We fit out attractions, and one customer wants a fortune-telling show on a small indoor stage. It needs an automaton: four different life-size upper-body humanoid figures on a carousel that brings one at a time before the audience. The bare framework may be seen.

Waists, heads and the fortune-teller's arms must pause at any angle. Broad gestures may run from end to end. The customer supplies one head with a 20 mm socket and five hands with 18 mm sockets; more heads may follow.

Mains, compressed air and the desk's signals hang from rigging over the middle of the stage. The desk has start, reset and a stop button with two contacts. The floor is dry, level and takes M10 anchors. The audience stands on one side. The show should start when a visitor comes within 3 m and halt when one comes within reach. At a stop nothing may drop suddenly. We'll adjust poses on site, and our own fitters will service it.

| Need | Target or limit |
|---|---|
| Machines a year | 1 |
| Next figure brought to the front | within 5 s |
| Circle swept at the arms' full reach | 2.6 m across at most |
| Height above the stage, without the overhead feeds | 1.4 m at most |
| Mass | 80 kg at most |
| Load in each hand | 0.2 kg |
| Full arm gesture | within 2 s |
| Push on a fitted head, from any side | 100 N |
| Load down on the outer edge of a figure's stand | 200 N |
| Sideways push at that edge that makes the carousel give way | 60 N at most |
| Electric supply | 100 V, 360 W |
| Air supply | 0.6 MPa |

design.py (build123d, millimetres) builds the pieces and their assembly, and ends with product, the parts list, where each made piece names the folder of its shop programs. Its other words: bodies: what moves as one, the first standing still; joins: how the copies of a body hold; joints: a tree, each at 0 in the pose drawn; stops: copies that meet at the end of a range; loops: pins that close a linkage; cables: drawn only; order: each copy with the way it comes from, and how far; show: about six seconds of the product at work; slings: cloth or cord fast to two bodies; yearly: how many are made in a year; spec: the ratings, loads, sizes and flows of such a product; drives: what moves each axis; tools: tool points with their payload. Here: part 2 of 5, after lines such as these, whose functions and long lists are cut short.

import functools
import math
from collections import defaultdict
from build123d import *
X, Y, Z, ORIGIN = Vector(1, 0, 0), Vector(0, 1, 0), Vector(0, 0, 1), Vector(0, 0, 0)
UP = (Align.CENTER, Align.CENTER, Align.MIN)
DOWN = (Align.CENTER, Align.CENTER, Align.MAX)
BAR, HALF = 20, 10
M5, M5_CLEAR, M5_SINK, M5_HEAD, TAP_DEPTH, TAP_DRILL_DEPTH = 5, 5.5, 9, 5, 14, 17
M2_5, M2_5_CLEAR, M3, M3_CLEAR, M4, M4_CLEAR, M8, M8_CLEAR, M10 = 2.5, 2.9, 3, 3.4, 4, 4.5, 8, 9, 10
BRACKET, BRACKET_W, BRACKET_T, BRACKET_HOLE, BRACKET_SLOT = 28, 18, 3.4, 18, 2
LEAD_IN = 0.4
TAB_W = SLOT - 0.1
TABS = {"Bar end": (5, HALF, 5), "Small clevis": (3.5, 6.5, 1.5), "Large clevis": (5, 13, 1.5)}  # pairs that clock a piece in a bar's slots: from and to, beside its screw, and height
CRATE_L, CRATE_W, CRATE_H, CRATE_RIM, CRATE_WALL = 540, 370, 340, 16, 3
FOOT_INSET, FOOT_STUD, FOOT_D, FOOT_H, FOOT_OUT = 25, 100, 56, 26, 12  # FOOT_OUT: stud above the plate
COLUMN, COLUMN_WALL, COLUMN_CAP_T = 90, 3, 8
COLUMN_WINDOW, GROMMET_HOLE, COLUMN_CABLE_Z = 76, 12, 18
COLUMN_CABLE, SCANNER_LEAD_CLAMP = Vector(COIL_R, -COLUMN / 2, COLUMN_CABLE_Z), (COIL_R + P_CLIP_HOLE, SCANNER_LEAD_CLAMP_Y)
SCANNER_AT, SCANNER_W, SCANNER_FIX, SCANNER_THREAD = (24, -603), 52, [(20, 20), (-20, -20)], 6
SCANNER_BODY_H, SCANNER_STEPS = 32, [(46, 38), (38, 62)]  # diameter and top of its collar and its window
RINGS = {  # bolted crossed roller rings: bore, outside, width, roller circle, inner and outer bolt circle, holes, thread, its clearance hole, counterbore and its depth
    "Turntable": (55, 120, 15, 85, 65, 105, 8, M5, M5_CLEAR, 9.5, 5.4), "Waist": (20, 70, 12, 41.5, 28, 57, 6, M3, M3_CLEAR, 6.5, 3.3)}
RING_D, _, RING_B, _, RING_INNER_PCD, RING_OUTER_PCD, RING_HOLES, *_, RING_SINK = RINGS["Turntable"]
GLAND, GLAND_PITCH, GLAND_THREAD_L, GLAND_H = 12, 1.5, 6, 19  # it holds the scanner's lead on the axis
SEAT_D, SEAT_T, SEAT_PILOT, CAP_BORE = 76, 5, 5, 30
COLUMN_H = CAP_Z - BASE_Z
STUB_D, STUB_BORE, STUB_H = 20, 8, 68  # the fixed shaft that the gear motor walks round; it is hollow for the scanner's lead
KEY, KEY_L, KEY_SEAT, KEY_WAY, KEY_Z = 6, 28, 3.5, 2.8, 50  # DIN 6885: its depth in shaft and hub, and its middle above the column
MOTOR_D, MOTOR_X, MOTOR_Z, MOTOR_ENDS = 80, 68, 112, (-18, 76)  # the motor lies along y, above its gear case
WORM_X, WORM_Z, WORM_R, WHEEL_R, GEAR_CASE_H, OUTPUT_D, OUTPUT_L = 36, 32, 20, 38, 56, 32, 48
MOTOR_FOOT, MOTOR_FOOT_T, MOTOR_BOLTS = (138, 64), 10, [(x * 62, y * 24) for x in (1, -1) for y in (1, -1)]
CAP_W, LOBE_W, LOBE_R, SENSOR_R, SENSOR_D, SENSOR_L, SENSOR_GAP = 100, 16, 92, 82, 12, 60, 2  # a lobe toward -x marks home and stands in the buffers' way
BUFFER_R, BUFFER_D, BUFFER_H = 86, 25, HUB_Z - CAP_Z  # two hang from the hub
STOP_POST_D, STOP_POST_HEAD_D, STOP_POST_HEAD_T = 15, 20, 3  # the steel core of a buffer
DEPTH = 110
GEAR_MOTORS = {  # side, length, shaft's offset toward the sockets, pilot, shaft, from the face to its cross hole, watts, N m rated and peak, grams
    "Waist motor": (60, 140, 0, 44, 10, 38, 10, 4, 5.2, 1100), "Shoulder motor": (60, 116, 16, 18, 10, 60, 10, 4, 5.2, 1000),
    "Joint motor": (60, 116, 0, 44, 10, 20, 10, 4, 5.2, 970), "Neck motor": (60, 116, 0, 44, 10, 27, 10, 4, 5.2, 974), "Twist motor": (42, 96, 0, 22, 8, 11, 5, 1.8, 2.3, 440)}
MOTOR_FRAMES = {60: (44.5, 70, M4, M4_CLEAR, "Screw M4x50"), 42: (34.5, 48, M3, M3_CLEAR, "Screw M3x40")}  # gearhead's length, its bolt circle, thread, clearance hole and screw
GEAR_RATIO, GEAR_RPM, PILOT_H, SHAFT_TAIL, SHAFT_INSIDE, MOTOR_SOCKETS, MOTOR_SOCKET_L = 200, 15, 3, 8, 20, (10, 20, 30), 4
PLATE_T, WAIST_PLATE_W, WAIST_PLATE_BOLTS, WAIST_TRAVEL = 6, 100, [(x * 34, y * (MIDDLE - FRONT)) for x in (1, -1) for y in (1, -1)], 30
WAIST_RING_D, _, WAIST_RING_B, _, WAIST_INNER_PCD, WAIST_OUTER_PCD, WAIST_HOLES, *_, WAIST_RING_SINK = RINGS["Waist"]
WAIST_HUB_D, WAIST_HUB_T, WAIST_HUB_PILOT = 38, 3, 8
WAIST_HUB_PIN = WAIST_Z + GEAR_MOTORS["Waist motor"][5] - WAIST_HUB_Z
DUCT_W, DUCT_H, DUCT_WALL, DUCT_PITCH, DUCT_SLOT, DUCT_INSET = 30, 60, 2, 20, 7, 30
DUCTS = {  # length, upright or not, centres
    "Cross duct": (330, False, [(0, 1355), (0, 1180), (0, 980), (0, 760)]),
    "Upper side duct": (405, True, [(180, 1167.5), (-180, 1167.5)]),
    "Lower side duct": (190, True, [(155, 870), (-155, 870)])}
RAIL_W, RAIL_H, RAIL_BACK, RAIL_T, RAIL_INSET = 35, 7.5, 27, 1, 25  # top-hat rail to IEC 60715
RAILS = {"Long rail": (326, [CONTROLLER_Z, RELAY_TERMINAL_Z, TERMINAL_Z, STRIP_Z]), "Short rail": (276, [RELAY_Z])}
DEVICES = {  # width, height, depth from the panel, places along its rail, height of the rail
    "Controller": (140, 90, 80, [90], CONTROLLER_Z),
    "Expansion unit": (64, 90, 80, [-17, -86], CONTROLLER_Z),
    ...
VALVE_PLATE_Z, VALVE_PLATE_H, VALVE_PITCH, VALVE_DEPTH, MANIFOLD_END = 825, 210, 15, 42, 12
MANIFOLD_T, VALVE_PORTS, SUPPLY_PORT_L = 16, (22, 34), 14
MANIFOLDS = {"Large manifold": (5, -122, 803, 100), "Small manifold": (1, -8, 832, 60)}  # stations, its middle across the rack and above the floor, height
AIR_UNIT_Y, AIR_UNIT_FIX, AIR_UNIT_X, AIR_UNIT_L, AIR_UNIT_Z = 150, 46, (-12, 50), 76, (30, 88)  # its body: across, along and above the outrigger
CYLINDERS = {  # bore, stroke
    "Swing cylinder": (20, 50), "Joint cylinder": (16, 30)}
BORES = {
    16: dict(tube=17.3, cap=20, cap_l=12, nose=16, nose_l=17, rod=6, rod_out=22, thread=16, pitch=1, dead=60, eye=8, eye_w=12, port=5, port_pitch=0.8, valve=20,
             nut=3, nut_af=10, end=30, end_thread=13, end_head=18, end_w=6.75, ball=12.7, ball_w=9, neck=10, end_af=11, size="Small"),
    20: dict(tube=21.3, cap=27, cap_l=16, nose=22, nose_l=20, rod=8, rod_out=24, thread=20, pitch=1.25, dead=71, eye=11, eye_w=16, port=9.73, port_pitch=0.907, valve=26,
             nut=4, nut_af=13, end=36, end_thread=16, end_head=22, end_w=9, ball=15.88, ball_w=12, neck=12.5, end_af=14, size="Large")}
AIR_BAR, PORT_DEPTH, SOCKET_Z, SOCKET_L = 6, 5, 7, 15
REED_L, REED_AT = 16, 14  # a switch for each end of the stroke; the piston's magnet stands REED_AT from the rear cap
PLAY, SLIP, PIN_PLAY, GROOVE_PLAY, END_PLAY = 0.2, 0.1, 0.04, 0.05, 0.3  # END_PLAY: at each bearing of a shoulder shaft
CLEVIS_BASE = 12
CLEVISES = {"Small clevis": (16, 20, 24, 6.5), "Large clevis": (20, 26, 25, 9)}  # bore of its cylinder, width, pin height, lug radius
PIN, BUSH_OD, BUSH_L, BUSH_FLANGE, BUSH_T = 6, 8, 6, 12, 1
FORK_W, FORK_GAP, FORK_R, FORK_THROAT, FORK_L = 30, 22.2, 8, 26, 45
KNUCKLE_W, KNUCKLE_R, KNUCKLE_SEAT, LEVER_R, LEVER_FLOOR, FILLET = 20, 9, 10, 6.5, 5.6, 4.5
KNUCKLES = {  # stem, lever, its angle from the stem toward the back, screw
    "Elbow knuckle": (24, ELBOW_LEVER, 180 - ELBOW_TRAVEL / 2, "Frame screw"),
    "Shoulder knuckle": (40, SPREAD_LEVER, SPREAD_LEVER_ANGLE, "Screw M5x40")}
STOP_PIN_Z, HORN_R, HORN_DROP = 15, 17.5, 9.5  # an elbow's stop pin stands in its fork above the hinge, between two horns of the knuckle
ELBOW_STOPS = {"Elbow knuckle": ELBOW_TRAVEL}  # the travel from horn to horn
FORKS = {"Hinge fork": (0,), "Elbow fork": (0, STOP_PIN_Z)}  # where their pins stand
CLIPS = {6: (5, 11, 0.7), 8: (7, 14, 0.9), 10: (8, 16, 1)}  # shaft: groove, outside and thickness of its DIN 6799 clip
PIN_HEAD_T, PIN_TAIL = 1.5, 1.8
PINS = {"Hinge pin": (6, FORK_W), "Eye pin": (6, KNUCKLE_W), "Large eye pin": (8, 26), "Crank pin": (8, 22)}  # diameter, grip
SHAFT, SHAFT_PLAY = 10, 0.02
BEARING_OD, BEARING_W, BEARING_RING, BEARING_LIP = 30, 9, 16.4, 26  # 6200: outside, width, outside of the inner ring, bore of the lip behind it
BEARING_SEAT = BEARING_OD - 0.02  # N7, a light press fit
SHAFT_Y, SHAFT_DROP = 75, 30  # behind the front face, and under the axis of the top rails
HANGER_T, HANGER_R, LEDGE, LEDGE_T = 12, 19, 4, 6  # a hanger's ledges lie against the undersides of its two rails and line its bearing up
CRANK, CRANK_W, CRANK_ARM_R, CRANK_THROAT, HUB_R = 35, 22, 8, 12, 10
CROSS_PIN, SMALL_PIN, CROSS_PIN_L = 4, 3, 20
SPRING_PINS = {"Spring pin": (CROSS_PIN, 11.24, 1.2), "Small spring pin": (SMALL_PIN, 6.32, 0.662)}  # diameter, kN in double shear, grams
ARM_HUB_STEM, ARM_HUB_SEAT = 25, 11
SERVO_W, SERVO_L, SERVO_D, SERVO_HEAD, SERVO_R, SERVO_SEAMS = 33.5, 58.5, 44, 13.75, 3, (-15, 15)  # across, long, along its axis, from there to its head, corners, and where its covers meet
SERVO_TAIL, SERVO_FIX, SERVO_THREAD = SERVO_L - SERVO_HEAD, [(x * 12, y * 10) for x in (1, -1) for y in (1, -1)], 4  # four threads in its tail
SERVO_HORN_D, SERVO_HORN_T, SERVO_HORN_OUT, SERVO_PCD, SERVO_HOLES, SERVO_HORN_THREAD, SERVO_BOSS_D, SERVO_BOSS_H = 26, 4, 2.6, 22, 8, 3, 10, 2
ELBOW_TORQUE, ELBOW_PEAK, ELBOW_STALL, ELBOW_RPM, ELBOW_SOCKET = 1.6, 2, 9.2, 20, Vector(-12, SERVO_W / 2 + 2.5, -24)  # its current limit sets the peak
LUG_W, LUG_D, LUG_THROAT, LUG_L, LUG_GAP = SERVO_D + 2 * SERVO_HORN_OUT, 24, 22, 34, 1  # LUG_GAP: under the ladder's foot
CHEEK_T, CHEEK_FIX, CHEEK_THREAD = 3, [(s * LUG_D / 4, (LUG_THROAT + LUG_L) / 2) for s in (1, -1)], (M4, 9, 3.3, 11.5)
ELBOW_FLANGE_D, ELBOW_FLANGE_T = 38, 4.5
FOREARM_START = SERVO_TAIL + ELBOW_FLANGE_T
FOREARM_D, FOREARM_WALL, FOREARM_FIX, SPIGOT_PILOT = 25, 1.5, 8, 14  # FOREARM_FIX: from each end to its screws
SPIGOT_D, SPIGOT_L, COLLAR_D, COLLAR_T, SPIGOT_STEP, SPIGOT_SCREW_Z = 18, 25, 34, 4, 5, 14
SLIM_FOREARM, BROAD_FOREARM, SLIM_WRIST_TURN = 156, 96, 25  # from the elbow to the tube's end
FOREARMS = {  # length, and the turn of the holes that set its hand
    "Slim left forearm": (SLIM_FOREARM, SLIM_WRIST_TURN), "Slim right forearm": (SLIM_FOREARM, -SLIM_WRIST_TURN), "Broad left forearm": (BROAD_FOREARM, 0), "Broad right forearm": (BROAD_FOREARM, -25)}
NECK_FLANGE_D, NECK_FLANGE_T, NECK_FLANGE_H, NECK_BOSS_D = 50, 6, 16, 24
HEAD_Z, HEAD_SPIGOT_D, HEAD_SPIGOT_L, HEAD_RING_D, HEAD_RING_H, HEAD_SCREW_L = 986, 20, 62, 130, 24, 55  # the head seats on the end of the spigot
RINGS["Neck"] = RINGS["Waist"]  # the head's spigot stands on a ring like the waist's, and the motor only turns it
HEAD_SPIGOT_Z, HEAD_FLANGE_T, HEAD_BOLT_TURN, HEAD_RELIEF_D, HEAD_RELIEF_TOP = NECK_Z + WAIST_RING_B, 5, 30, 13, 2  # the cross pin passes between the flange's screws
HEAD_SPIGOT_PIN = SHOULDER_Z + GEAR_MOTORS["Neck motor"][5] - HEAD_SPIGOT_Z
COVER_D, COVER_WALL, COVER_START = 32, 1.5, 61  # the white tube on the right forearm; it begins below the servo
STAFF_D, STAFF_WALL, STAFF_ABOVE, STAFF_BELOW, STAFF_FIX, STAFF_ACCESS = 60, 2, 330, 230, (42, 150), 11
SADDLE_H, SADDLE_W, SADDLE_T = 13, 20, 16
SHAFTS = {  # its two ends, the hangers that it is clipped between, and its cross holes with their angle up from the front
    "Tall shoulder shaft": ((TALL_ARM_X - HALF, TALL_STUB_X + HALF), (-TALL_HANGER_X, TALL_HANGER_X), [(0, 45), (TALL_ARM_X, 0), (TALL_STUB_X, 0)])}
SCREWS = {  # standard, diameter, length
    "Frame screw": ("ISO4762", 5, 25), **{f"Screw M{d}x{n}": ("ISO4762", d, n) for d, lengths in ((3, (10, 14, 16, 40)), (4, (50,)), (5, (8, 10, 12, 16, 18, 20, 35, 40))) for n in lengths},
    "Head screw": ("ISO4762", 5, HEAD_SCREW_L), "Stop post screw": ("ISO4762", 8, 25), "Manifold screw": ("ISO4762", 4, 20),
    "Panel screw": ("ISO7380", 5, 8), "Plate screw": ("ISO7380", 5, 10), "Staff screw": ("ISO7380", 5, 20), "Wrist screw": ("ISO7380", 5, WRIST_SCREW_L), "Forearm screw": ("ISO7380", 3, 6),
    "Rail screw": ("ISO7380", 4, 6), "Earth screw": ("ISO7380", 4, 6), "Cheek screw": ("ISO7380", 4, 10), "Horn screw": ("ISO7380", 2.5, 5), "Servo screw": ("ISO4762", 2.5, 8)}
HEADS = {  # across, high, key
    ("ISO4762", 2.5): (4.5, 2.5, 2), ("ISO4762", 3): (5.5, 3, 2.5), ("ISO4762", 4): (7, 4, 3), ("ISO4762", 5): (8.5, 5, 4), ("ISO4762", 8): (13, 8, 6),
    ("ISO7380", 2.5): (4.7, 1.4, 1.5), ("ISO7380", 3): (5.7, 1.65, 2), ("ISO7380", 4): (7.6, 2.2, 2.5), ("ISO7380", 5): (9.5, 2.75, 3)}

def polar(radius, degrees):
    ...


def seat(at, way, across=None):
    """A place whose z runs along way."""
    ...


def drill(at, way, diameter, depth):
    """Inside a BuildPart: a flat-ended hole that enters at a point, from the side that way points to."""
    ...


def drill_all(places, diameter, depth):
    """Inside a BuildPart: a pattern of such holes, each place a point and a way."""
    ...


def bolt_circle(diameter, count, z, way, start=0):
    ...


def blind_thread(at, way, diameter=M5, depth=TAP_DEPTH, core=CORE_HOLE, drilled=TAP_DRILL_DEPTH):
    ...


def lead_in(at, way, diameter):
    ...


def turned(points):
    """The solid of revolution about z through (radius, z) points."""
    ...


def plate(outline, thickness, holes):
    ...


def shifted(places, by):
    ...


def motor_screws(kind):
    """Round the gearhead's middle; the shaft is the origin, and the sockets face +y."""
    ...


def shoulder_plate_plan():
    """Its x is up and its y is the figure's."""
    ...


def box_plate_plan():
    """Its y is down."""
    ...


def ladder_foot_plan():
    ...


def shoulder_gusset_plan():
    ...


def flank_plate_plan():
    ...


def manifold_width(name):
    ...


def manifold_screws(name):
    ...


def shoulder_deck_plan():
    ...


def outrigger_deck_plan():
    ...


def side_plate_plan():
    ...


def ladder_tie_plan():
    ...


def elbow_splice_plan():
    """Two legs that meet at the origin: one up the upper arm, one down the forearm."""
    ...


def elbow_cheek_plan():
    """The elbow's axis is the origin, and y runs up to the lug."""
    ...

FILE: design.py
def make_shoulder_plate():
    return plate(*shoulder_plate_plan())


def make_box_plate():
    return plate(*box_plate_plan())


def make_shoulder_deck():
    return plate(*shoulder_deck_plan())


def make_shoulder_gusset():
    return plate(*shoulder_gusset_plan())


def make_flank_plate():
    return plate(*flank_plate_plan())


def make_outrigger_deck():
    return plate(*outrigger_deck_plan())


def make_side_plate():
    return plate(*side_plate_plan())


def make_ladder_tie():
    return plate(*ladder_tie_plan())


def make_ladder_foot():
    return plate(*ladder_foot_plan())


def make_elbow_splice():
    return plate(*elbow_splice_plan())


def make_elbow_cheek():
    return plate(*elbow_cheek_plan())


# ======== Tubes

def make_column_tube():
    with BuildPart() as tube:
        with BuildSketch():
            RectangleRounded(COLUMN, COLUMN, 2 * COLUMN_WALL)
            RectangleRounded(COLUMN - 2 * COLUMN_WALL, COLUMN - 2 * COLUMN_WALL, COLUMN_WALL, mode=Mode.SUBTRACT)
        extrude(amount=COLUMN_H)
        drill(COLUMN_CABLE, -Y, GROMMET_HOLE, COLUMN_WALL)
    return tube.part


COVER_L = SLIM_FOREARM + SPIGOT_STEP - COVER_START


def make_forearm_cover():
    with BuildPart() as cover:
        with BuildSketch():
            Circle(COVER_D / 2)
            Circle(COVER_D / 2 - COVER_WALL, mode=Mode.SUBTRACT)
        extrude(amount=COVER_L)
    return cover.part


def forearm_holes(name):
    """Two for the elbow spigot and two for the wrist spigot; the elbow's axis is the origin."""
    length, turn = FOREARMS[name]
    ways = [(z, Vector(*polar(1, angle + side))) for z, angle in ((FOREARM_START + FOREARM_FIX, 0), (length - FOREARM_FIX, turn)) for side in (0, 180)]
    return [(way * FOREARM_D / 2 - Z * z, way) for z, way in ways]


def forearm(name):
    with BuildPart() as tube:
        with BuildSketch(Plane.XY.offset(-FOREARM_START)):
            Circle(FOREARM_D / 2)
            Circle(FOREARM_D / 2 - FOREARM_WALL, mode=Mode.SUBTRACT)
        extrude(amount=FOREARM_START - FOREARMS[name][0])
        drill_all(forearm_holes(name), M3_CLEAR, 2 * FOREARM_WALL)
    return tube.part


def make_slim_left_forearm():
    return forearm("Slim left forearm")


def make_slim_right_forearm():
    return forearm("Slim right forearm")


def make_broad_left_forearm():
    return forearm("Broad left forearm")


def make_broad_right_forearm():
    return forearm("Broad right forearm")


def make_white_tube():
    """Its origin is level with the shoulder; +x faces the arm."""
    with BuildPart() as tube:
        with BuildSketch(Plane.XY.offset(-STAFF_BELOW)):
            Circle(STAFF_D / 2)
            Circle(STAFF_D / 2 - STAFF_WALL, mode=Mode.SUBTRACT)
        extrude(amount=STAFF_BELOW + STAFF_ABOVE)
        for z in STAFF_FIX:
            drill((STAFF_D / 2, 0, -z), X, M5_CLEAR, 2 * STAFF_WALL)
            drill((-STAFF_D / 2, 0, -z), -X, STAFF_ACCESS, 2 * STAFF_WALL)  # way in for screw and key
    return tube.part


# ======== Milled pieces: each is an outline in the y-z plane, run out along x

def blank(outline, width):
    """Inside a BuildPart: the outline (y, z), centred on x."""
    extrude(Plane.YZ * outline, amount=width / 2, both=True)


def cross_bore(y, z, diameter, width):
    drill((width / 2, y, z), X, diameter, width)
    for side in (1, -1):
        lead_in((side * width / 2, y, z), X * side, diameter)


def gap(width, way, floor):
    """Inside a BuildPart: a slot, centred on x, that comes in from way down to its floor."""
    with Locations(seat(way * floor, way, X)):
        Box(width, 200, 100, align=UP, mode=Mode.SUBTRACT)


def tab_pair(kind):
    """Two tabs on z = 0, in a row along x."""
    start, end, height = TABS[kind]
    with BuildPart() as pair:
        with GridLocations(start + end, 0, 2, 1):
            Box(end - start, TAB_W, height, align=UP)
        chamfer(pair.edges().group_by(Axis.Z)[-1], LEAD_IN)
    return pair.part


def tabs(kind, at, way, along=X):
    """Inside a BuildPart: the pair stands toward way on the face that meets the bar."""
    add(seat(at, way, along) * tab_pair(kind))


def round_inside(sketch, radius=FILLET):
    """Inside a BuildSketch: fillets the outline's inside corners for the cutter."""
    face = sketch.face()
    inside = [v for v in face.outer_wire().vertices() if sum(face.is_inside(Vector(v) + Vector(*polar(0.2, a + 7))) for a in range(0, 360, 10)) > 19]
    if inside:
        fillet(inside, radius)


def lug_outline(radius, length):
    """Round at the origin, square at the other end, which lies at z = length."""
    with BuildSketch() as outline:
        Circle(radius)
        with Locations((0, length / 2)):
            Rectangle(2 * radius, abs(length))
    return outline.sketch


def fork(name):
    with BuildPart() as part:
        blank(lug_outline(FORK_R, FORK_L), FORK_W)
        gap(FORK_GAP, -Z, -FORK_THROAT)
        for z in FORKS[name]:
            cross_bore(0, z, PIN, FORK_W)
        drill((0, 0, FORK_THROAT), -Z, M5_CLEAR, FORK_L)
        drill((0, 0, FORK_THROAT), -Z, M5_SINK, M5_HEAD)
        tabs("Bar end", Z * FORK_L, Z)
    return part.part


def make_hinge_fork():
    return fork("Hinge fork")


def make_elbow_fork():
    return fork("Elbow fork")


LUG_THREADS = [(Vector(x, s * LUG_W / 2, z), Y * s) for s in (1, -1) for x, z in CHEEK_FIX]


def lug_section():
    with BuildSketch() as outline:
        with Locations((0, (LUG_THROAT + LUG_L) / 2)):
            Rectangle(LUG_W, LUG_L - LUG_THROAT)
    return outline.sketch


def lug():
    """Inside a BuildPart: a block as long as the servo is over its horns, tapped at each end for a cheek; the elbow's axis is y."""
    blank(lug_section(), LUG_D)
    for at, way in LUG_THREADS:
        blind_thread(at, way, *CHEEK_THREAD)


def make_elbow_lug():
    with BuildPart() as part:
        lug()
        drill((0, 0, LUG_THROAT), -Z, M5_CLEAR, LUG_L)
        drill((0, 0, LUG_THROAT), -Z, M5_SINK, M5_HEAD)
        tabs("Bar end", Z * LUG_L, Z, Y)
    return part.part


TWIST_SHAFT, TWIST_PIN_Z = GEAR_MOTORS["Twist motor"][4], LUG_L + LUG_GAP + PLATE_T - GEAR_MOTORS["Twist motor"][5]


def make_twist_lug():
    with BuildPart() as part:
        lug()
        drill(Z * LUG_L, Z, TWIST_SHAFT, LUG_L - LUG_THROAT)
        lead_in(Z * LUG_L, Z, TWIST_SHAFT)
        drill((LUG_D / 2, 0, TWIST_PIN_Z), X, SMALL_PIN, LUG_D)
    return part.part


def lever_pin(name):
    """Where the cylinder takes hold of a knuckle: (y, z)."""
    return polar(KNUCKLES[name][1], KNUCKLES[name][2] - 90)


def horn_outline(name):
    """A disc round the hinge, flat at the back, that runs on into the lever."""
    _, lever, angle, _ = KNUCKLES[name]
    y, z = lever_pin(name)
    rim = angle - 90 + math.copysign(math.degrees(math.acos((HORN_R - LEVER_R) / lever)), y)
    with BuildSketch() as outline:
        Circle(HORN_R)
        with Locations((KNUCKLE_R, -HORN_DROP)):
            Rectangle(2 * HORN_R, 2 * HORN_R, align=(Align.MAX, Align.MIN), mode=Mode.INTERSECT)
        web = [(0, 0), (y, z), *shifted([polar(LEVER_R, rim)], (y, z)), polar(HORN_R, rim)]
        Polygon(*(web if y > 0 else web[::-1]), align=None)
    return outline.sketch


def stop_track(name):
    """The stop pin's way through the disc; its round ends meet the pin with the elbow straight and fully bent."""
    inset = math.degrees((FILLET - (PIN - PIN_PLAY) / 2) / STOP_PIN_Z)
    with BuildSketch() as track:
        SlotArc(Edge.make_circle(STOP_PIN_Z, start_angle=90 + inset, end_angle=90 + ELBOW_STOPS[name] - inset), 2 * FILLET)
    return track.sketch


def knuckle_outline(name):
    stem, lever, angle, _ = KNUCKLES[name]
    with BuildSketch() as outline:
        add(lug_outline(KNUCKLE_R, -stem))
        if lever:
            y, z = lever_pin(name)
            root = (0, 0) if z > 0 else (0, z)  # a lever beside the stem stands square to it
            with Locations(((y + root[0]) / 2, (z + root[1]) / 2)):
                SlotCenterToCenter(math.dist(root, (y, z)), 2 * LEVER_R, rotation=math.degrees(math.atan2(z - root[1], y)))
            if name in ELBOW_STOPS:
                add(horn_outline(name))
            round_inside(outline)
        if name in ELBOW_STOPS:
            add(track := stop_track(name), mode=Mode.SUBTRACT)
            fillet([v for v in outline.vertices() if Vector(v).length > HORN_R - 1 and track.distance_to(v) < 1e-3], 0.5)  # the horns' tips
    return outline.sketch


def knuckle(name):
    stem, lever, _, _ = KNUCKLES[name]
    y, z = lever_pin(name)
    with BuildPart() as part:
        blank(knuckle_outline(name), KNUCKLE_W)
        if lever:
            gap(BORES[16]["ball_w"] + PLAY, Y * math.copysign(1, y), LEVER_FLOOR)
            if name in ELBOW_STOPS:
                gap(BORES[16]["ball_w"] + PLAY, Z, KNUCKLE_R - 1)
            cross_bore(y, z, PIN, KNUCKLE_W)
        cross_bore(0, 0, BUSH_OD, KNUCKLE_W)
        drill((0, 0, KNUCKLE_R), Z, M5_SINK, KNUCKLE_R + KNUCKLE_SEAT)
        drill((0, 0, 0), Z, M5_CLEAR, stem)
        tabs("Bar end", -Z * stem, -Z)
    return part.part


def make_elbow_knuckle():
    return knuckle("Elbow knuckle")


def make_shoulder_knuckle():
    return knuckle("Shoulder knuckle")


def make_arm_hub():
    with BuildPart() as hub:
        blank(lug_outline(HUB_R, -ARM_HUB_STEM), BAR)
        cross_bore(0, 0, SHAFT, BAR)
        drill((0, 0, HUB_R), Z, M5_SINK, HUB_R + ARM_HUB_SEAT)
        drill((0, 0, 0), Z, M5_CLEAR, ARM_HUB_STEM)
        drill((0, HUB_R, 0), Y, CROSS_PIN, 2 * HUB_R)
        tabs("Bar end", -Z * ARM_HUB_STEM, -Z)
    return hub.part


CLEVIS_SLOTS = {"Small clevis": Y, "Large clevis": X}  # the way that its bar runs


def clevis_outline(name):
    _, _, height, radius = CLEVISES[name]
    return Pos(0, height) * lug_outline(radius, -height)


def clevis(name):
    bore, width, height, _ = CLEVISES[name]
    with BuildPart() as part:
        blank(clevis_outline(name), width)
        gap(BORES[bore]["eye_w"] + PLAY, Z, CLEVIS_BASE)
        cross_bore(0, height, BORES[bore]["rod"], width)
        drill(ORIGIN, -Z, M5, CLEVIS_BASE)
        tabs(name, ORIGIN, -Z, CLEVIS_SLOTS[name])
    return part.part


def make_small_clevis():
    return clevis("Small clevis")


def make_large_clevis():
    return clevis("Large clevis")


CRANKS = {"Swing crank": (CRANK, CRANK_W, CRANK_ARM_R, 20, CROSS_PIN)}  # radius, width, end radius, bore of its cylinder, spring pin


def crank_outline(name):
    radius, _, end, _, _ = CRANKS[name]
    with BuildSketch() as outline:
        Circle(HUB_R)
        with Locations((0, -radius / 2)):
            SlotCenterToCenter(radius, 2 * end, rotation=90)
        round_inside(outline, 8)
    return outline.sketch


def crank(name):
    radius, width, _, bore, cross_pin = CRANKS[name]
    with BuildPart() as part:
        blank(crank_outline(name), width)
        gap(BORES[bore]["ball_w"] + PLAY, -Z, CRANK_THROAT)
        cross_bore(0, 0, SHAFT, width)
        cross_bore(0, -radius, BORES[bore]["rod"], width)
        drill((0, HUB_R, 0), Y, cross_pin, 2 * HUB_R)
    return part.part


def make_swing_crank():
    return crank("Swing crank")


HANGER_ENDS = (BAR - SHAFT_Y, DEPTH - BAR - SHAFT_Y)


def hanger_outline():
    with BuildSketch() as outline:
        with Locations((sum(HANGER_ENDS) / 2, SHAFT_DROP)):
            Rectangle(DEPTH - 2 * BAR, BAR)
        with Locations([(y, SHAFT_DROP - LEDGE_T / 2) for y in HANGER_ENDS]):
            Rectangle(2 * LEDGE, BAR + LEDGE_T)
        add(lug_outline(HANGER_R, SHAFT_DROP))
        round_inside(outline)
    return outline.sketch


def hanger(side):
    """The bearing's seat opens toward side along x."""
    face = X * side * HANGER_T / 2
    with BuildPart() as part:
        blank(hanger_outline(), HANGER_T)
        drill(face, X * side, BEARING_LIP, HANGER_T)
        drill(face, X * side, BEARING_SEAT, BEARING_W)
        lead_in(face, X * side, BEARING_SEAT)
        for y, way in zip(HANGER_ENDS, (-Y, Y)):
            with Locations(Vector(0, y, SHAFT_DROP) + way * HALF):
                Box(HANGER_T, BAR, BAR, mode=Mode.SUBTRACT)  # rebate for the rail
            blind_thread((0, y, SHAFT_DROP), way)
    return part.part


def make_left_hanger():
    return hanger(-1)


def make_right_hanger():
    return hanger(1)


def saddle_outline():
    with BuildSketch() as outline:
        Rectangle(SADDLE_W, SADDLE_H + STAFF_D / 4, align=(Align.CENTER, Align.MIN))
        with Locations((0, SADDLE_H + STAFF_D / 2)):
            Circle(STAFF_D / 2, mode=Mode.SUBTRACT)
    return outline.sketch


def make_tube_saddle():
    with BuildPart() as saddle:
        blank(saddle_outline(), SADDLE_T)
        drill(ORIGIN, -Z, M5_CLEAR, 2 * SADDLE_H)
    return saddle.part


# ======== Turned pieces, about z

def rod(diameter, start, end, chamfers=(LEAD_IN, LEAD_IN)):
    """Inside a BuildPart: one diameter of a turned piece, with a chamfer at either end or none."""
    r, (low, high) = diameter / 2, chamfers
    points = [(0, start), (r - low, start), (r, start + low), (r, end - high), (r - high, end), (0, end)]
    add(turned(list(dict.fromkeys(points))))


def clip_groove(shaft, start):
    groove, _, thickness = CLIPS[shaft]
    end = start + thickness + GROOVE_PLAY
    add(turned([(groove / 2, start), (shaft, start), (shaft, end), (groove / 2, end)]), mode=Mode.SUBTRACT)


def pin_length(name):
    diameter, grip = PINS[name]
    return grip + PLAY + CLIPS[diameter][2] + GROOVE_PLAY + PIN_TAIL


def pin(name):
    """The head bears on z = 0; the shank runs up +z."""
    diameter, grip = PINS[name]
    with BuildPart() as part:
        rod(diameter + 3, -PIN_HEAD_T, 0, (0, 0))
        rod(diameter - PIN_PLAY, 0, pin_length(name), (0, LEAD_IN))
        clip_groove(diameter, grip + PLAY)
    return part.part


def make_hinge_pin():
    return pin("Hinge pin")


def make_eye_pin():
    return pin("Eye pin")


def make_large_eye_pin():
    return pin("Large eye pin")


def make_crank_pin():
    return pin("Crank pin")


def shaft_grooves(name):
    """Where each groove begins: the clips lie against the bearings, on the faces that look at each other."""
    inset = HANGER_T / 2 + END_PLAY
    return [x + offset for x, offset in zip(SHAFTS[name][1], (inset, -inset - CLIPS[SHAFT][2] - GROOVE_PLAY))]


def shaft_holes(name):
    """The piece's x is the figure's y, and its y is up."""
    return [(Vector(0, 0, z), Vector(*polar(1, 180 - angle))) for z, angle in SHAFTS[name][2]]


def shaft(name):
    with BuildPart() as part:
        rod(SHAFT - SHAFT_PLAY, *SHAFTS[name][0])
        for z in shaft_grooves(name):
            clip_groove(SHAFT, z)
        for at, way in shaft_holes(name):
            drill(at + way * SHAFT / 2, way, CROSS_PIN, SHAFT)
    return part.part


def make_tall_shoulder_shaft():
    return shaft("Tall shoulder shaft")


def make_waist_hub():
    """Its flange lies on the inner ring, on z = 0; it centres ring and torso floor, and is pinned to the motor's shaft."""
    top = WAIST_HUB_PIN + SHAFT_TAIL
    with BuildPart() as hub:
        rod(WAIST_RING_D - PIN_PLAY, -WAIST_HUB_PILOT, top)
        rod(WAIST_HUB_D, 0, WAIST_HUB_T, (0, 0))
        drill(Z * top, Z, SHAFT, top + WAIST_HUB_PILOT)
        lead_in(-Z * WAIST_HUB_PILOT, -Z, SHAFT)
        drill_all(bolt_circle(WAIST_INNER_PCD, WAIST_HOLES, WAIST_HUB_T, Z), M3_CLEAR, WAIST_HUB_T)
        drill((WAIST_RING_D / 2, 0, WAIST_HUB_PIN), X, CROSS_PIN, WAIST_RING_D)
    return hub.part


HEAD_SCREW_Z, HEAD_SPIGOT_BORE = HEAD_RING_H / 2, HEAD_SPIGOT_PIN + SHAFT_TAIL + 2
HEAD_SPIGOT_TOP, HEAD_SPIGOT_THREAD = HEAD_Z - HEAD_SPIGOT_Z + HEAD_SPIGOT_L, Vector(0, HEAD_SPIGOT_D / 2, HEAD_Z - HEAD_SPIGOT_Z + HEAD_SCREW_Z)
HEAD_SPIGOT_BOLTS = bolt_circle(WAIST_INNER_PCD, WAIST_HOLES, HEAD_FLANGE_T, Z, HEAD_BOLT_TURN)


def make_head_spigot():
    """Its flange lies on the inner ring, on z = 0; the bore is relieved, and meets the motor's shaft only round the cross pin."""
    with BuildPart() as spigot:
        rod(WAIST_RING_D - PIN_PLAY, -WAIST_HUB_PILOT, 0, (LEAD_IN, 0))
        rod(WAIST_HUB_D, 0, HEAD_FLANGE_T, (0, 0))
        rod(HEAD_SPIGOT_D - SLIP, HEAD_FLANGE_T, HEAD_SPIGOT_TOP, (0, 1))
        drill(ORIGIN, -Z, SHAFT, HEAD_SPIGOT_BORE)
        drill(-Z * WAIST_HUB_PILOT, -Z, HEAD_RELIEF_D, WAIST_HUB_PILOT + HEAD_RELIEF_TOP)
        lead_in(Z * HEAD_RELIEF_TOP, -Z, SHAFT)
        drill_all(HEAD_SPIGOT_BOLTS, M3_CLEAR, HEAD_FLANGE_T)
        drill((HEAD_SPIGOT_D / 2, 0, HEAD_SPIGOT_PIN), X, CROSS_PIN, HEAD_SPIGOT_D)
        drill(HEAD_SPIGOT_THREAD, Y, M5, HEAD_SPIGOT_D)
    return spigot.part


def make_neck_flange():
    with BuildPart() as flange:
        rod(NECK_FLANGE_D, 0, NECK_FLANGE_T, (0, 0))
        rod(NECK_BOSS_D, NECK_FLANGE_T, NECK_FLANGE_H, (0, 1))
        drill(ORIGIN, -Z, M5_CLEAR, NECK_FLANGE_H)
        drill(Z * NECK_FLANGE_H, Z, M5_SINK, NECK_FLANGE_H - NECK_FLANGE_T)
    return flange.part


WRIST = SPIGOT_STEP + COLLAR_T  # from the end of a forearm bar to the hand
SPIGOT_GRIP, SPIGOT_THREAD = 14, Vector(0, SPIGOT_D / 2, WRIST + SPIGOT_SCREW_Z)


def make_wrist_spigot():
    with BuildPart() as spigot:
        rod(COVER_D - 2 * COVER_WALL - SLIP, 0, SPIGOT_STEP, (LEAD_IN, 0))
        rod(COLLAR_D, SPIGOT_STEP, WRIST, (0, 0))
        rod(SPIGOT_D - SLIP, WRIST, WRIST + SPIGOT_L, (0, 1))
        drill(ORIGIN, -Z, M5_CLEAR, SPIGOT_GRIP)
        drill(Z * SPIGOT_GRIP, -Z, M5_SINK, WRIST + SPIGOT_L)
        drill(SPIGOT_THREAD, Y, M5, SPIGOT_D)
    return spigot.part


PILOT_D, PILOT_THREAD = FOREARM_D - 2 * FOREARM_WALL - SLIP, (M3, 7, 2.5, 9)
PILOT_THREADS = [(way * PILOT_D / 2 - Z * FOREARM_FIX, way) for way in (X, -X)]


def make_tube_spigot():
    """Like the wrist spigot, with a pilot for a forearm's tube."""
    with BuildPart() as spigot:
        rod(PILOT_D, -SPIGOT_PILOT, 0, (LEAD_IN, 0))
        rod(COVER_D - 2 * COVER_WALL - SLIP, 0, SPIGOT_STEP, (0, 0))
        rod(COLLAR_D, SPIGOT_STEP, WRIST, (0, 0))
        rod(SPIGOT_D - SLIP, WRIST, WRIST + SPIGOT_L, (0, 1))
        for at, way in PILOT_THREADS:
            blind_thread(at, way, *PILOT_THREAD)
        drill(SPIGOT_THREAD, Y, M5, SPIGOT_D)
    return spigot.part

def make_elbow_spigot():
    """Its flange is screwed to the servo's tail; the forearm's tube ends on z = 0."""
    with BuildPart() as spigot:
        rod(PILOT_D, -SPIGOT_PILOT, 0, (LEAD_IN, 0))
        rod(ELBOW_FLANGE_D, 0, ELBOW_FLANGE_T, (0, 0))
        drill_all([((x, y, 0), -Z) for x, y in SERVO_FIX], M2_5_CLEAR, ELBOW_FLANGE_T)
        for at, way in PILOT_THREADS:
            blind_thread(at, way, *PILOT_THREAD)
    return spigot.part


def key_outline():
    with BuildSketch(Plane.YZ.offset(STUB_D / 2 - KEY_SEAT)) as outline:
        with Locations((0, KEY_Z)):
            SlotOverall(KEY_L, KEY, rotation=90)
    return outline.sketch


def make_carousel_stub():
    """Its flange lies on the column's cap, on z = 0, and carries the turntable's inner ring."""
    with BuildPart() as part:
        rod(CAP_BORE - 2 * PLAY, -SEAT_PILOT, 0, (LEAD_IN, 0))
        rod(SEAT_D, 0, SEAT_T, (0, 0))
        rod(RING_D - PIN_PLAY, SEAT_T, SEAT_T + SEAT_PILOT, (0, 0))
        rod(STUB_D - SHAFT_PLAY, SEAT_T + SEAT_PILOT, STUB_H, (0, 1))
        drill(Z * STUB_H, Z, STUB_BORE, STUB_H + SEAT_PILOT)
        drill_all(bolt_circle(RING_INNER_PCD, RING_HOLES, SEAT_T, Z), M5_CLEAR, SEAT_T)
        extrude(key_outline(), amount=KEY, dir=X, mode=Mode.SUBTRACT)
    return part.part


STOP_POST_THREAD = (M8, 18, 6.8, 22)


def make_stop_post():
    """Its head keeps the rubber sleeve on."""
    with BuildPart() as post:
        rod(STOP_POST_D, 0, BUFFER_H, (LEAD_IN, 0))
        rod(STOP_POST_HEAD_D, BUFFER_H, BUFFER_H + STOP_POST_HEAD_T, (0, 1))
        blind_thread(ORIGIN, -Z, *STOP_POST_THREAD)
    return post.part


# ======== Bought parts: fasteners and bearings

def block(x, y, z, mode=Mode.ADD):
    """Inside a BuildPart: a box between three pairs of coordinates."""
    with Locations([tuple(sum(pair) / 2 for pair in (x, y, z))]):
        Box(*(abs(b - a) for a, b in (x, y, z)), mode=mode)


def hexagon(across_flats, start, end, mode=Mode.ADD):
    corners = [(*polar(across_flats / math.sqrt(3), 60 * k), start) for k in range(6)]
    extrude(Face(Wire.make_polygon(corners)), amount=end - start, dir=Z, mode=mode)


def make_screw(name):
    standard, d, length = SCREWS[name]
    across, high, key = HEADS[standard, d]
    r, edge = across / 2, 0.12 * d
    head = [(r, 0.9 * high), (0.9 * r, high)] if standard == "ISO4762" else [(r, 0.15 * high), (0.9 * r, 0.4 * high), (0.4 * r, high)]
    with BuildPart() as screw:
        add(turned([(0, -length), (d / 2 - edge, -length), (d / 2, edge - length), (d / 2, 0), (r, 0), *head, (0, high)]))
        hexagon(key, 0.45 * high, high, Mode.SUBTRACT)
    return screw.part


def make_nut(d, across_flats, high):
    with BuildPart() as nut:
        hexagon(across_flats, 0, high)
        add(turned([(d / 2, 0), (across_flats / 2, 0), (across_flats, high / 2), (across_flats / 2, high), (d / 2, high)]), mode=Mode.INTERSECT)
    return nut.part


def make_slot_nut():
    """Hammer nut: its shoulders bear under the lips on z = 0, and the slot runs along x."""
    with BuildPart() as nut:
        add(turned([(0, -3.1), (4, -3.1), (5, -2.1), (5, 0), (0, 0)]))
        Box(5.8, BAR, BAR, mode=Mode.INTERSECT)
        with BuildSketch() as neck:
            Rectangle(5.8, 5.8)
            fillet([v for v in neck.vertices() if v.X * v.Y > 0], 2.8)  # the two sharp corners stop it at a quarter turn
        extrude(amount=1.3)
        Cylinder(M5 / 2, HALF, mode=Mode.SUBTRACT)
    return nut.part


def make_corner_bracket():
    """The corner is the y axis; its legs run along +x and +z."""
    rib = 2
    with BuildPart() as bracket:
        with BuildSketch(Plane.XZ):
            Polygon((0, 0), (BRACKET, 0), (BRACKET, BRACKET_T), (BRACKET_T, BRACKET), (0, BRACKET), align=None)
        extrude(amount=BRACKET_W / 2, both=True)
        block((BRACKET_T, BRACKET), (rib - BRACKET_W / 2, BRACKET_W / 2 - rib), (BRACKET_T, BRACKET), Mode.SUBTRACT)
        for along, way in ((X, Z), (Z, X)):
            with BuildSketch(Plane(along * (BRACKET_HOLE + BRACKET_SLOT / 2), along, way)):
                SlotCenterToCenter(BRACKET_SLOT, M5_CLEAR)
            extrude(amount=BRACKET_T, mode=Mode.SUBTRACT)
    return bracket.part


def make_clip(shaft_d):
    """E-clip, open toward +x."""
    groove, outside, thickness = CLIPS[shaft_d]
    with BuildPart() as clip:
        with BuildSketch():
            Circle(outside / 2)
            Circle(groove / 2, mode=Mode.SUBTRACT)
            Rectangle(outside, 0.82 * groove, align=(Align.MIN, Align.CENTER), mode=Mode.SUBTRACT)
        extrude(amount=thickness)
    return clip.part


def make_spring_pin(name):
    """ISO 8752, as pressed in: it runs down from z = 0 with its slot toward -y."""
    d = SPRING_PINS[name][0]
    with BuildPart() as part:
        with Locations((0, 0, -CROSS_PIN_L / 2)):
            Cylinder(d / 2, CROSS_PIN_L)
            chamfer(part.edges().filter_by(GeomType.CIRCLE), 0.2 * d, 0.1 * d)
            Cylinder(0.3 * d, CROSS_PIN_L, mode=Mode.SUBTRACT)
        with Locations((0, -d / 2, -CROSS_PIN_L / 2)):
            Box(0.12 * d, d, CROSS_PIN_L, mode=Mode.SUBTRACT)
    return part.part


def make_flanged_bush():
    bore, low = PIN / 2 + 0.01, BUSH_T - BUSH_L
    return turned([(bore, low), (BUSH_OD / 2 - 0.3, low), (BUSH_OD / 2, low + 0.5), (BUSH_OD / 2, 0), (BUSH_FLANGE / 2, 0), (BUSH_FLANGE / 2, BUSH_T), (bore, BUSH_T)])


def make_inner_ring():
    return turned([(SHAFT / 2, 0), (BEARING_RING / 2, 0), (BEARING_RING / 2, BEARING_W), (SHAFT / 2, BEARING_W)])


def make_outer_ring():
    # balls and shields are one with this ring, a little under its faces
    low = [(BEARING_RING / 2 + 0.1, 0.3), (BEARING_LIP / 2, 0.3), (BEARING_LIP / 2, 0), (BEARING_OD / 2 - 0.3, 0), (BEARING_OD / 2, 0.3)]
    return turned(low + [(x, BEARING_W - z) for x, z in low[::-1]])


def make_roller_outer_ring(kind):
    """Its counterbores open toward -z."""
    _, outside, width, pitch, _, circle, holes, _, clear, sink, sunk = RINGS[kind]
    p, vee, c = pitch / 2 + 0.25, 0.28 * width, width / 2
    with BuildPart() as ring:
        add(turned([(p, 0), (outside / 2, 0), (outside / 2, width), (p, width), (p, c + vee), (p + vee, c), (p, c - vee)]))
        drill_all(bolt_circle(circle, holes, 0, -Z), clear, width)
        drill_all(bolt_circle(circle, holes, 0, -Z), sink, sunk)
    return ring.part


def make_roller_inner_ring(kind):
    # the row of crossed rollers is one ridge on this ring
    bore, _, width, pitch, circle, _, holes, screw, *_ = RINGS[kind]
    p, vee, c = pitch / 2, 0.28 * width, width / 2
    with BuildPart() as ring:
        add(turned([(bore / 2, 0), (p - 0.25, 0), (p - 0.25, c - vee), (p, c - vee), (p + vee, c), (p, c + vee), (p - 0.25, c + vee), (p - 0.25, width), (bore / 2, width)]))
        drill_all(bolt_circle(circle, holes, 0, -Z), screw, width)
    return ring.part


# ======== Bought parts: stand and turntable drive

def make_crate():
    """Harvest crate: a rim and a foot band, ribbed ends, latticed sides."""
    l, w, band, mesh = CRATE_L / 2 - CRATE_RIM, CRATE_W / 2 - CRATE_RIM, 26, 16
    panels = [(x, z) for x in (-188, -94, 0, 94, 188) for z in (100, 240) if (x, z) != (0, 100)]
    with BuildPart() as crate:
        block((-l, l), (-w, w), (0, CRATE_H))
        for z in (0, CRATE_H - band):
            with BuildSketch(Plane.XY.offset(z)):
                RectangleRounded(CRATE_L, CRATE_W, CRATE_RIM)
            extrude(amount=band)
        for y in (-160, -110, -70, 70, 110, 160):
            block((2 - CRATE_L / 2, CRATE_L / 2 - 2), (y - 3, y + 3), (band, CRATE_H - band))
        for x in (-245, 245):
            block((x - 4, x + 4), (2 - CRATE_W / 2, CRATE_W / 2 - 2), (band, CRATE_H - band))
        block((CRATE_WALL - l, l - CRATE_WALL), (CRATE_WALL - w, w - CRATE_WALL), (CRATE_WALL, CRATE_H), Mode.SUBTRACT)
        with BuildSketch(Plane.YZ):
            with Locations((0, CRATE_H - 60)):
                SlotOverall(100, 30)
        extrude(amount=CRATE_L, both=True, mode=Mode.SUBTRACT)
        with Locations([(x + i * mesh / 1.4, 0, z + k * mesh / 1.4) for x, z in panels for i in range(-3, 4) for k in range(-5, 6) if (i + k) % 2 == 0]):
            Box(mesh - 4, CRATE_W, mesh - 4, rotation=(0, 45, 0), mode=Mode.SUBTRACT)
    return crate.part


def make_levelling_foot():
    with BuildPart() as foot:
        add(turned([(0, -FOOT_H), (FOOT_D / 2, -FOOT_H), (FOOT_D / 2, 4 - FOOT_H), (FOOT_D / 3, 13 - FOOT_H), (9, -8), (M10 / 2, -6), (M10 / 2, FOOT_STUD - 1), (M10 / 2 - 1, FOOT_STUD), (0, FOOT_STUD)]))
        hexagon(13, -7, 0)
    return foot.part


def make_buffer():
    return turned([(STOP_POST_D / 2, 0), (BUFFER_D / 2, 0), (BUFFER_D / 2, BUFFER_H), (STOP_POST_D / 2, BUFFER_H)])


def make_scanner():
    """A square body, a collar and the round window of its turning mirror; the lead leaves toward +y."""
    with BuildPart() as scanner:
        with BuildSketch():
            RectangleRounded(SCANNER_W, SCANNER_W, 6)
        extrude(amount=SCANNER_BODY_H)
        chamfer(scanner.edges().group_by(Axis.Z)[-1], 2)
        for diameter, top in SCANNER_STEPS:
            rod(diameter, SCANNER_BODY_H, top, (0, 2))
        drill_all([((x, y, 0), -Z) for x, y in SCANNER_FIX], M3, SCANNER_THREAD)
    return scanner.part


def make_proximity_sensor():
    with BuildPart() as sensor:
        rod(SENSOR_D, 0, SENSOR_L)
    return sensor.part


def make_motor_case():
    """Its foot stands on z = 0, round the output's axis. The motor lies above the worm, and a spur stage at the back joins them."""
    back, end = MOTOR_ENDS
    worm, motor = Vector(WORM_X, WORM_Z), Vector(MOTOR_X, MOTOR_Z)
    with BuildPart() as case:
        with BuildSketch():
            RectangleRounded(*MOTOR_FOOT, 6)
        extrude(amount=MOTOR_FOOT_T)
        rod(2 * WHEEL_R, 0, GEAR_CASE_H, (0, 3))
        with Locations(seat((WORM_X, back, WORM_Z), Y)):
            Cylinder(WORM_R, WHEEL_R - back, align=UP)
        with BuildSketch(Plane.XZ.offset(-back)):
            with Locations(motor):
                Circle(MOTOR_D / 2 - 2)
            with Locations((worm + motor) / 2):
                SlotCenterToCenter((motor - worm).length, 2 * WORM_R + 2, rotation=math.degrees(math.atan2(MOTOR_Z - WORM_Z, MOTOR_X - WORM_X)))
        extrude(amount=WHEEL_R + back - 1)
        r, length = MOTOR_D / 2, end - back
        add(seat((MOTOR_X, back, MOTOR_Z), Y) * turned([(0, 0), (r, 0), (r, length - 20), (r - 2, length - 19), (r - 2, length - 3), (r - 5, length), (0, length)]))
        drill(ORIGIN, -Z, OUTPUT_D + SLIP, OUTPUT_L + SLIP)
        drill(Z * GEAR_CASE_H, Z, GLAND, GEAR_CASE_H - OUTPUT_L)
        drill_all([((x, y, 0), -Z) for x, y in MOTOR_BOLTS], M5, MOTOR_FOOT_T)
    return case.part


def make_motor_output():
    """The gear motor's hollow shaft."""
    with BuildPart() as part:
        rod(OUTPUT_D, -2, OUTPUT_L)
        drill(Z * OUTPUT_L, Z, STUB_D, OUTPUT_L + 2)
        block((0, STUB_D / 2 + KEY_WAY), (-KEY / 2, KEY / 2), (-2, OUTPUT_L), Mode.SUBTRACT)
    return part.part


def make_motor_key():
    with BuildPart() as key:
        extrude(key_outline(), amount=KEY, dir=X)
    return key.part


# ======== Bought parts: the figures' gear motors. The face is z = 0, the shaft points along +z and the sockets face +y

def motor_sockets(kind):
    side, length, offset, *_ = GEAR_MOTORS[kind]
    return [Vector(0, side / 2 - offset + MOTOR_SOCKET_L, z - length) for z in MOTOR_SOCKETS]


def make_gear_motor_case(kind):
    """Gearhead, a seam, and the motor, whose corners are fluted for the four long screws."""
    side, length, offset, pilot, shaft_d, *_ = GEAR_MOTORS[kind]
    gearhead, _, screw, clear, _ = MOTOR_FRAMES[side]
    with BuildPart() as case:
        with BuildSketch():
            with Locations((0, -offset)):
                RectangleRounded(side, side, 3)
        extrude(amount=-gearhead)
        for inset, start, end in ((1, gearhead, gearhead + 2), (0, gearhead + 2, length)):
            with BuildSketch(Plane.XY.offset(-start)):
                with Locations((0, -offset)):
                    Rectangle(side - 2 * inset, side - 2 * inset)
                with Locations([(x * 1.1, (y + offset) * 1.1 - offset) for x, y in motor_screws(kind)]):
                    RectangleRounded(3.4 * screw, 3.4 * screw, screw, mode=Mode.SUBTRACT)
            extrude(amount=start - end)
        rod(pilot, 0, PILOT_H, (0, LEAD_IN))
        with Locations([seat(at, Y) for at in motor_sockets(kind)]):
            Cylinder(4, MOTOR_SOCKET_L, align=DOWN)
        drill(Z * PILOT_H, Z, shaft_d + SLIP, PILOT_H + SHAFT_INSIDE + SLIP)
        drill_all([((x, y, 0), Z) for x, y in motor_screws(kind)], clear, gearhead)
    return case.part


def make_gear_motor_shaft(kind):
    # its cross hole, along x, is drilled with the hub and drawn as if sold so
    shaft_d, reach = GEAR_MOTORS[kind][4:6]
    with BuildPart() as part:
        rod(shaft_d - SHAFT_PLAY, -SHAFT_INSIDE, reach + SHAFT_TAIL, (0, 0.8))
        drill((shaft_d / 2, 0, reach), X, CROSS_PIN if shaft_d == SHAFT else SMALL_PIN, shaft_d)
    return part.part


SERVO_TAIL_THREADS = [(Vector(x, y, -SERVO_TAIL), -Z) for x, y in SERVO_FIX]
SERVO_HORN_THREADS = [hole for side in (1, -1) for hole in bolt_circle(SERVO_PCD, SERVO_HOLES, side * LUG_W / 2, Z * side)]


def servo_outline(inset=0):
    with BuildSketch() as outline:
        with Locations((0, SERVO_HEAD - SERVO_L / 2)):
            RectangleRounded(SERVO_W - 2 * inset, SERVO_L - 2 * inset, SERVO_R - inset)
    return outline.sketch


def make_elbow_motor_case():
    """The output runs along x through the origin, the tail points down, and the lead leaves upward from its plug at the back."""
    with BuildPart() as case:
        blank(servo_outline(), SERVO_D)
        for x in SERVO_SEAMS:
            extrude(Plane.YZ.offset(x) * (servo_outline() - servo_outline(0.3)), amount=0.25, both=True, mode=Mode.SUBTRACT)
        with Locations(ELBOW_SOCKET):
            Box(8, 2 * ELBOW_SOCKET.Y - SERVO_W, 10, align=DOWN)
        drill(X * SERVO_D / 2, X, SERVO_BOSS_D + SLIP, SERVO_D)
        drill_all([(side * SERVO_D / 2, side) for side in (X, -X)], SERVO_HORN_D + 2 * PLAY, SERVO_HORN_T - SERVO_HORN_OUT + PLAY)
        drill_all(SERVO_TAIL_THREADS, M2_5, SERVO_THREAD)
    return case.part


def make_elbow_motor_shaft():
    """Along z, which lies along the case's x: the horn with its centring boss at the top, the idler at the bottom."""
    # the idler runs on a bearing of its own, and is drawn as one with the output
    with BuildPart() as part:
        rod(SERVO_BOSS_D, -LUG_W / 2, LUG_W / 2 + SERVO_BOSS_H, (0, LEAD_IN))
        for start in (-LUG_W / 2, LUG_W / 2 - SERVO_HORN_T):
            rod(SERVO_HORN_D, start, start + SERVO_HORN_T, (0, 0))
        drill_all(SERVO_HORN_THREADS, M2_5, SERVO_HORN_THREAD)
    return part.part


# ======== Bought parts: air cylinders. The rear pin is the x axis, the rod points along +z and the ports face +x

def cylinder_sizes(kind):
    bore, stroke = CYLINDERS[kind]
    c = BORES[bore]
    front = c["dead"] + stroke  # shoulder behind the nose
    thread = front + c["rod_out"]
    return c | dict(bore=bore, stroke=stroke, front=front, thread_z=thread, closed=thread + c["nut"] + (c["thread"] - c["nut"] - c["end_thread"]) + c["end"],
                    ports=(c["eye"] + c["cap_l"] / 2, front - c["cap_l"] / 2), reeds=[c["eye"] + c["cap_l"] + REED_AT + out for out in (0, stroke)])


def make_cylinder_barrel(kind):
    c = cylinder_sizes(kind)
    rear, low, high = c["eye"], c["eye"] + c["cap_l"], c["front"] - c["cap_l"]
    with BuildPart() as barrel:
        rod(c["cap"], rear, low)
        rod(c["tube"], low, high, (0, 0))
        rod(c["cap"], high, c["front"])
        rod(c["nose"], c["front"], c["front"] + c["nose_l"], (0, 0.9))
        blank(lug_outline(rear, rear), c["eye_w"])
        for z in c["reeds"]:
            rod(c["tube"] + 1.6, z - 3, z + 3, (0, 0))  # band of a reed switch
            block((c["tube"] / 2 - 0.3, c["tube"] / 2 + 6), (-3, 3), (z - REED_L / 2, z + REED_L / 2))
        drill(X * c["eye_w"] / 2, X, c["rod"], c["eye_w"])
        drill(Z * low, -Z, c["bore"], high - low)
        drill(Z * high, -Z, c["rod"] + 0.1, c["cap_l"] + c["nose_l"])
        for z in c["ports"]:
            drill((c["cap"] / 2, 0, z), X, c["port"], PORT_DEPTH)
    return barrel.part


def make_cylinder_rod(kind):
    """Drawn fully in."""
    c = cylinder_sizes(kind)
    low = c["eye"] + c["cap_l"] + 0.05
    with BuildPart() as part:
        rod(c["bore"] - 0.1, low, c["front"] - c["cap_l"] - c["stroke"] - 0.05, (0, 0))
        rod(c["rod"], low, c["thread_z"] + c["thread"], (0, 0.6))
    return part.part


def make_rod_end(bore):
    """The ball's centre is the origin, its bore runs along x and the shank points down."""
    c = BORES[bore]
    with BuildPart() as end:
        add(turned([(0, -c["end"]), (c["neck"] / 2, -c["end"]), (c["neck"] / 2, -0.55 * c["end"]), (c["end_w"] / 2 - 0.2, 2 - c["end_head"] / 2), (0, 2 - c["end_head"] / 2)]))
        hexagon(c["end_af"], -c["end"], 5 - c["end"])
        Cylinder(c["end_head"] / 2, c["end_w"], rotation=(0, 90, 0))
        add(Sphere(c["ball"] / 2, rotation=(0, 90, 0), mode=Mode.PRIVATE) & Box(c["ball_w"], BAR, BAR, mode=Mode.PRIVATE))
        drill(X * c["ball_w"], X, c["rod"], 2 * c["ball_w"])
        drill(-Z * c["end"], -Z, c["rod"], c["end_thread"] + 1)
    return end.part


def make_flow_control(bore):
    """Elbow with an exhaust needle: it seats on z = 0, and its tube socket points along +x."""
    c = BORES[bore]
    d, high = c["port"] + 4, c["valve"]
    with BuildPart() as valve:
        rod(c["port"], 1 - PORT_DEPTH, 0, (0.4, 0))
        rod(d, 0, high - 7, (0, 0.5))
        rod(3, high - 7, high - 3, (0, 0))
        rod(7, high - 3, high)
        with Locations(seat(Z * SOCKET_Z, X)):
            Cylinder(4, SOCKET_L, align=UP)
    return valve.part


# ======== Bought parts: the rack's equipment. z stands out from the panel, y is up

def make_duct(name):
    """Slotted wiring duct without its lid, along x."""
    length = DUCTS[name][0]
    with BuildPart() as duct:
        Box(length, DUCT_W, DUCT_H, align=UP)
        block((-length, length), (DUCT_WALL - DUCT_W / 2, DUCT_W / 2 - DUCT_WALL), (DUCT_WALL, DUCT_H), Mode.SUBTRACT)
        with Locations((0, 0, 10)):
            with GridLocations(DUCT_PITCH, 0, int(length // DUCT_PITCH), 1):
                Box(DUCT_SLOT, DUCT_W, DUCT_H - 16, align=UP, mode=Mode.SUBTRACT)
        for side in (1, -1):
            drill(X * side * (length / 2 - DUCT_INSET), -Z, M4_CLEAR, DUCT_WALL)
    return duct.part


def make_rail(name):
    length = RAILS[name][0]
    half = [(RAIL_BACK / 2, 0), (RAIL_BACK / 2, RAIL_H - RAIL_T), (RAIL_W / 2, RAIL_H - RAIL_T), (RAIL_W / 2, RAIL_H), (RAIL_BACK / 2 - RAIL_T, RAIL_H), (RAIL_BACK / 2 - RAIL_T, RAIL_T)]
    with BuildPart() as rail:
        with BuildSketch(Plane.YZ):
            Polygon(*half, *[(-y, z) for y, z in half[::-1]], align=None)
        extrude(amount=length / 2, both=True)
        for side in (1, -1):
            drill(X * side * (length / 2 - RAIL_INSET), -Z, M4_CLEAR, RAIL_T)
    return rail.part


def rail_case(name, steps):
    """Inside a BuildPart: a case that clips on the rail. steps: (half height, depth), from its edge in to its face."""
    width = DEVICES[name][0]
    half = [(RAIL_W / 2, RAIL_H), (RAIL_W / 2, RAIL_H - RAIL_T), (RAIL_W / 2 - 1.5, RAIL_H - RAIL_T), (RAIL_W / 2 - 1.5, 3), (steps[0][0], 3)]
    for (y, z), (inner, _) in zip(steps, steps[1:]):
        half += [(y, z), (inner, z)]
    half.append(steps[-1])
    blank(Face(Wire.make_polygon(half + [(-y, z) for y, z in half[::-1]])), width)


def terminal_wells(count, pitch, places, depth, diameter=5):
    """Inside a BuildPart: rows of screw wells."""
    with Locations([(0, y, depth) for y in places]):
        with GridLocations(pitch, 0, count, 1):
            Cylinder(diameter / 2, 3, align=DOWN, mode=Mode.SUBTRACT)


def make_controller():
    _, height, depth, _, _ = DEVICES["Controller"]
    with BuildPart() as case:
        rail_case("Controller", [(height / 2, depth - 14), (27, depth)])
        terminal_wells(14, 9, (36, -36), depth - 14)
        block((-8, 38), (-16, 18), (depth - 3, depth), Mode.SUBTRACT)  # window
        block((-62, -16), (6, 18), (depth - 1, depth), Mode.SUBTRACT)  # lamp strip
    return case.part


def make_expansion_unit():
    _, height, depth, _, _ = DEVICES["Expansion unit"]
    with BuildPart() as case:
        rail_case("Expansion unit", [(height / 2, depth - 14), (27, depth)])
        terminal_wells(6, 9, (36, -36), depth - 14)
        block((-28, -16), (-18, 18), (depth - 2, depth), Mode.SUBTRACT)
    return case.part


def make_relay_terminal():
    _, height, depth, _, _ = DEVICES["Relay terminal"]
    with BuildPart() as case:
        rail_case("Relay terminal", [(height / 2, depth - 10), (26, depth)])
        terminal_wells(20, 11, (34, -34), depth - 10)
    return case.part


def make_relay_row():
    with BuildPart() as row:
        Box(16 * 13, 24, 2, align=UP)
        with GridLocations(13, 0, 16, 1):
            Box(12, 24, 18, align=UP)
        block((104, 118), (-21, 21), (0, 2))
        block((107, 117), (-20, 20), (2, 15))  # socket for the controller's flat cable
    return row.part


def make_relay_socket(name):
    _, height, depth, _, _ = DEVICES[name]
    with BuildPart() as socket:
        rail_case(name, [(height / 2, depth - 10), (25, depth)])
        terminal_wells(3, 7, (30, -30), depth - 10)
    return socket.part


def make_relay():
    with BuildPart() as relay:
        Box(21, 28, 36, align=UP)
        chamfer(relay.edges().group_by(Axis.Z)[-1], 1.5)
    return relay.part


def make_terminal_row(name, pitch):
    width, height, depth, _, _ = DEVICES[name]
    with BuildPart() as row:
        rail_case(name, [(height / 2 + 2, depth - 12), (9, depth)])
        terminal_wells(width // pitch, pitch, (14.5, -14.5), depth - 12, 0.6 * pitch)
    return row.part


def make_breaker():
    _, height, depth, _, _ = DEVICES["Breaker"]
    with BuildPart() as case:
        rail_case("Breaker", [(height / 2, depth - 20), (22, depth)])
        block((-14, 14), (0, 8), (depth, depth + 9))  # handle
        terminal_wells(2, 17, (32, -32), depth - 20, 7)
    return case.part


def make_contactor():
    _, height, depth, _, _ = DEVICES["Contactor"]
    with BuildPart() as case:
        rail_case("Contactor", [(height / 2, depth - 8), (13, depth)])
        terminal_wells(5, 8.6, (21, -21), depth - 8, 6)
        block((-8, 8), (-3, 3), (depth - 2, depth), Mode.SUBTRACT)  # the armature shows here
    return case.part


def make_power_supply():
    _, height, depth, _, _ = DEVICES["Power supply"]
    with BuildPart() as case:
        rail_case("Power supply", [(height / 2, depth - 12), (40, depth)])
        terminal_wells(4, 10, (47, -47), depth - 12, 6)
        with Locations((10, 0, depth)):
            with GridLocations(0, 9, 1, 8):
                Box(18, 4, 3, align=DOWN, mode=Mode.SUBTRACT)  # vents
    return case.part


def make_manifold(name):
    """Base, valves and a pair of push-in ports on top of each station."""
    (stations, _, _, height), width = MANIFOLDS[name], manifold_width(name)
    with BuildPart() as manifold:
        Box(width, height, MANIFOLD_T, align=UP)
        with GridLocations(VALVE_PITCH, 0, stations, 1):
            Box(VALVE_PITCH - 1, height - 8, VALVE_DEPTH, align=UP)
        with Locations((0, 0, VALVE_DEPTH)):
            with GridLocations(VALVE_PITCH, height / 4, stations, 4):
                Cylinder(2, 1, align=DOWN, mode=Mode.SUBTRACT)  # lamp, hand override and fixing screws of each valve
        for k in range(stations):
            for z in VALVE_PORTS:
                with Locations(seat(((k - (stations - 1) / 2) * VALVE_PITCH, height / 2 - 6, z), Y)):
                    Cylinder(4, 12, align=UP)
        with Locations(seat((width / 2 - MANIFOLD_END, -height / 2, MANIFOLD_T / 2), -Y)):
            Cylinder(7, SUPPLY_PORT_L, align=UP)  # 8 mm supply port
        block((-width / 2, MANIFOLD_END - 2 - width / 2), (-height / 4, height / 4), (MANIFOLD_T, MANIFOLD_T + 18))  # multipole plug
        drill_all([((x, y, 0), -Z) for x, y in manifold_screws(name)], M4_CLEAR, MANIFOLD_T)
    return manifold.part


AIR_UNIT_COIL = Vector(AIR_UNIT_X[0] + 4, -16, AIR_UNIT_Z[1] + 9)  # where the dump valve's lead goes in
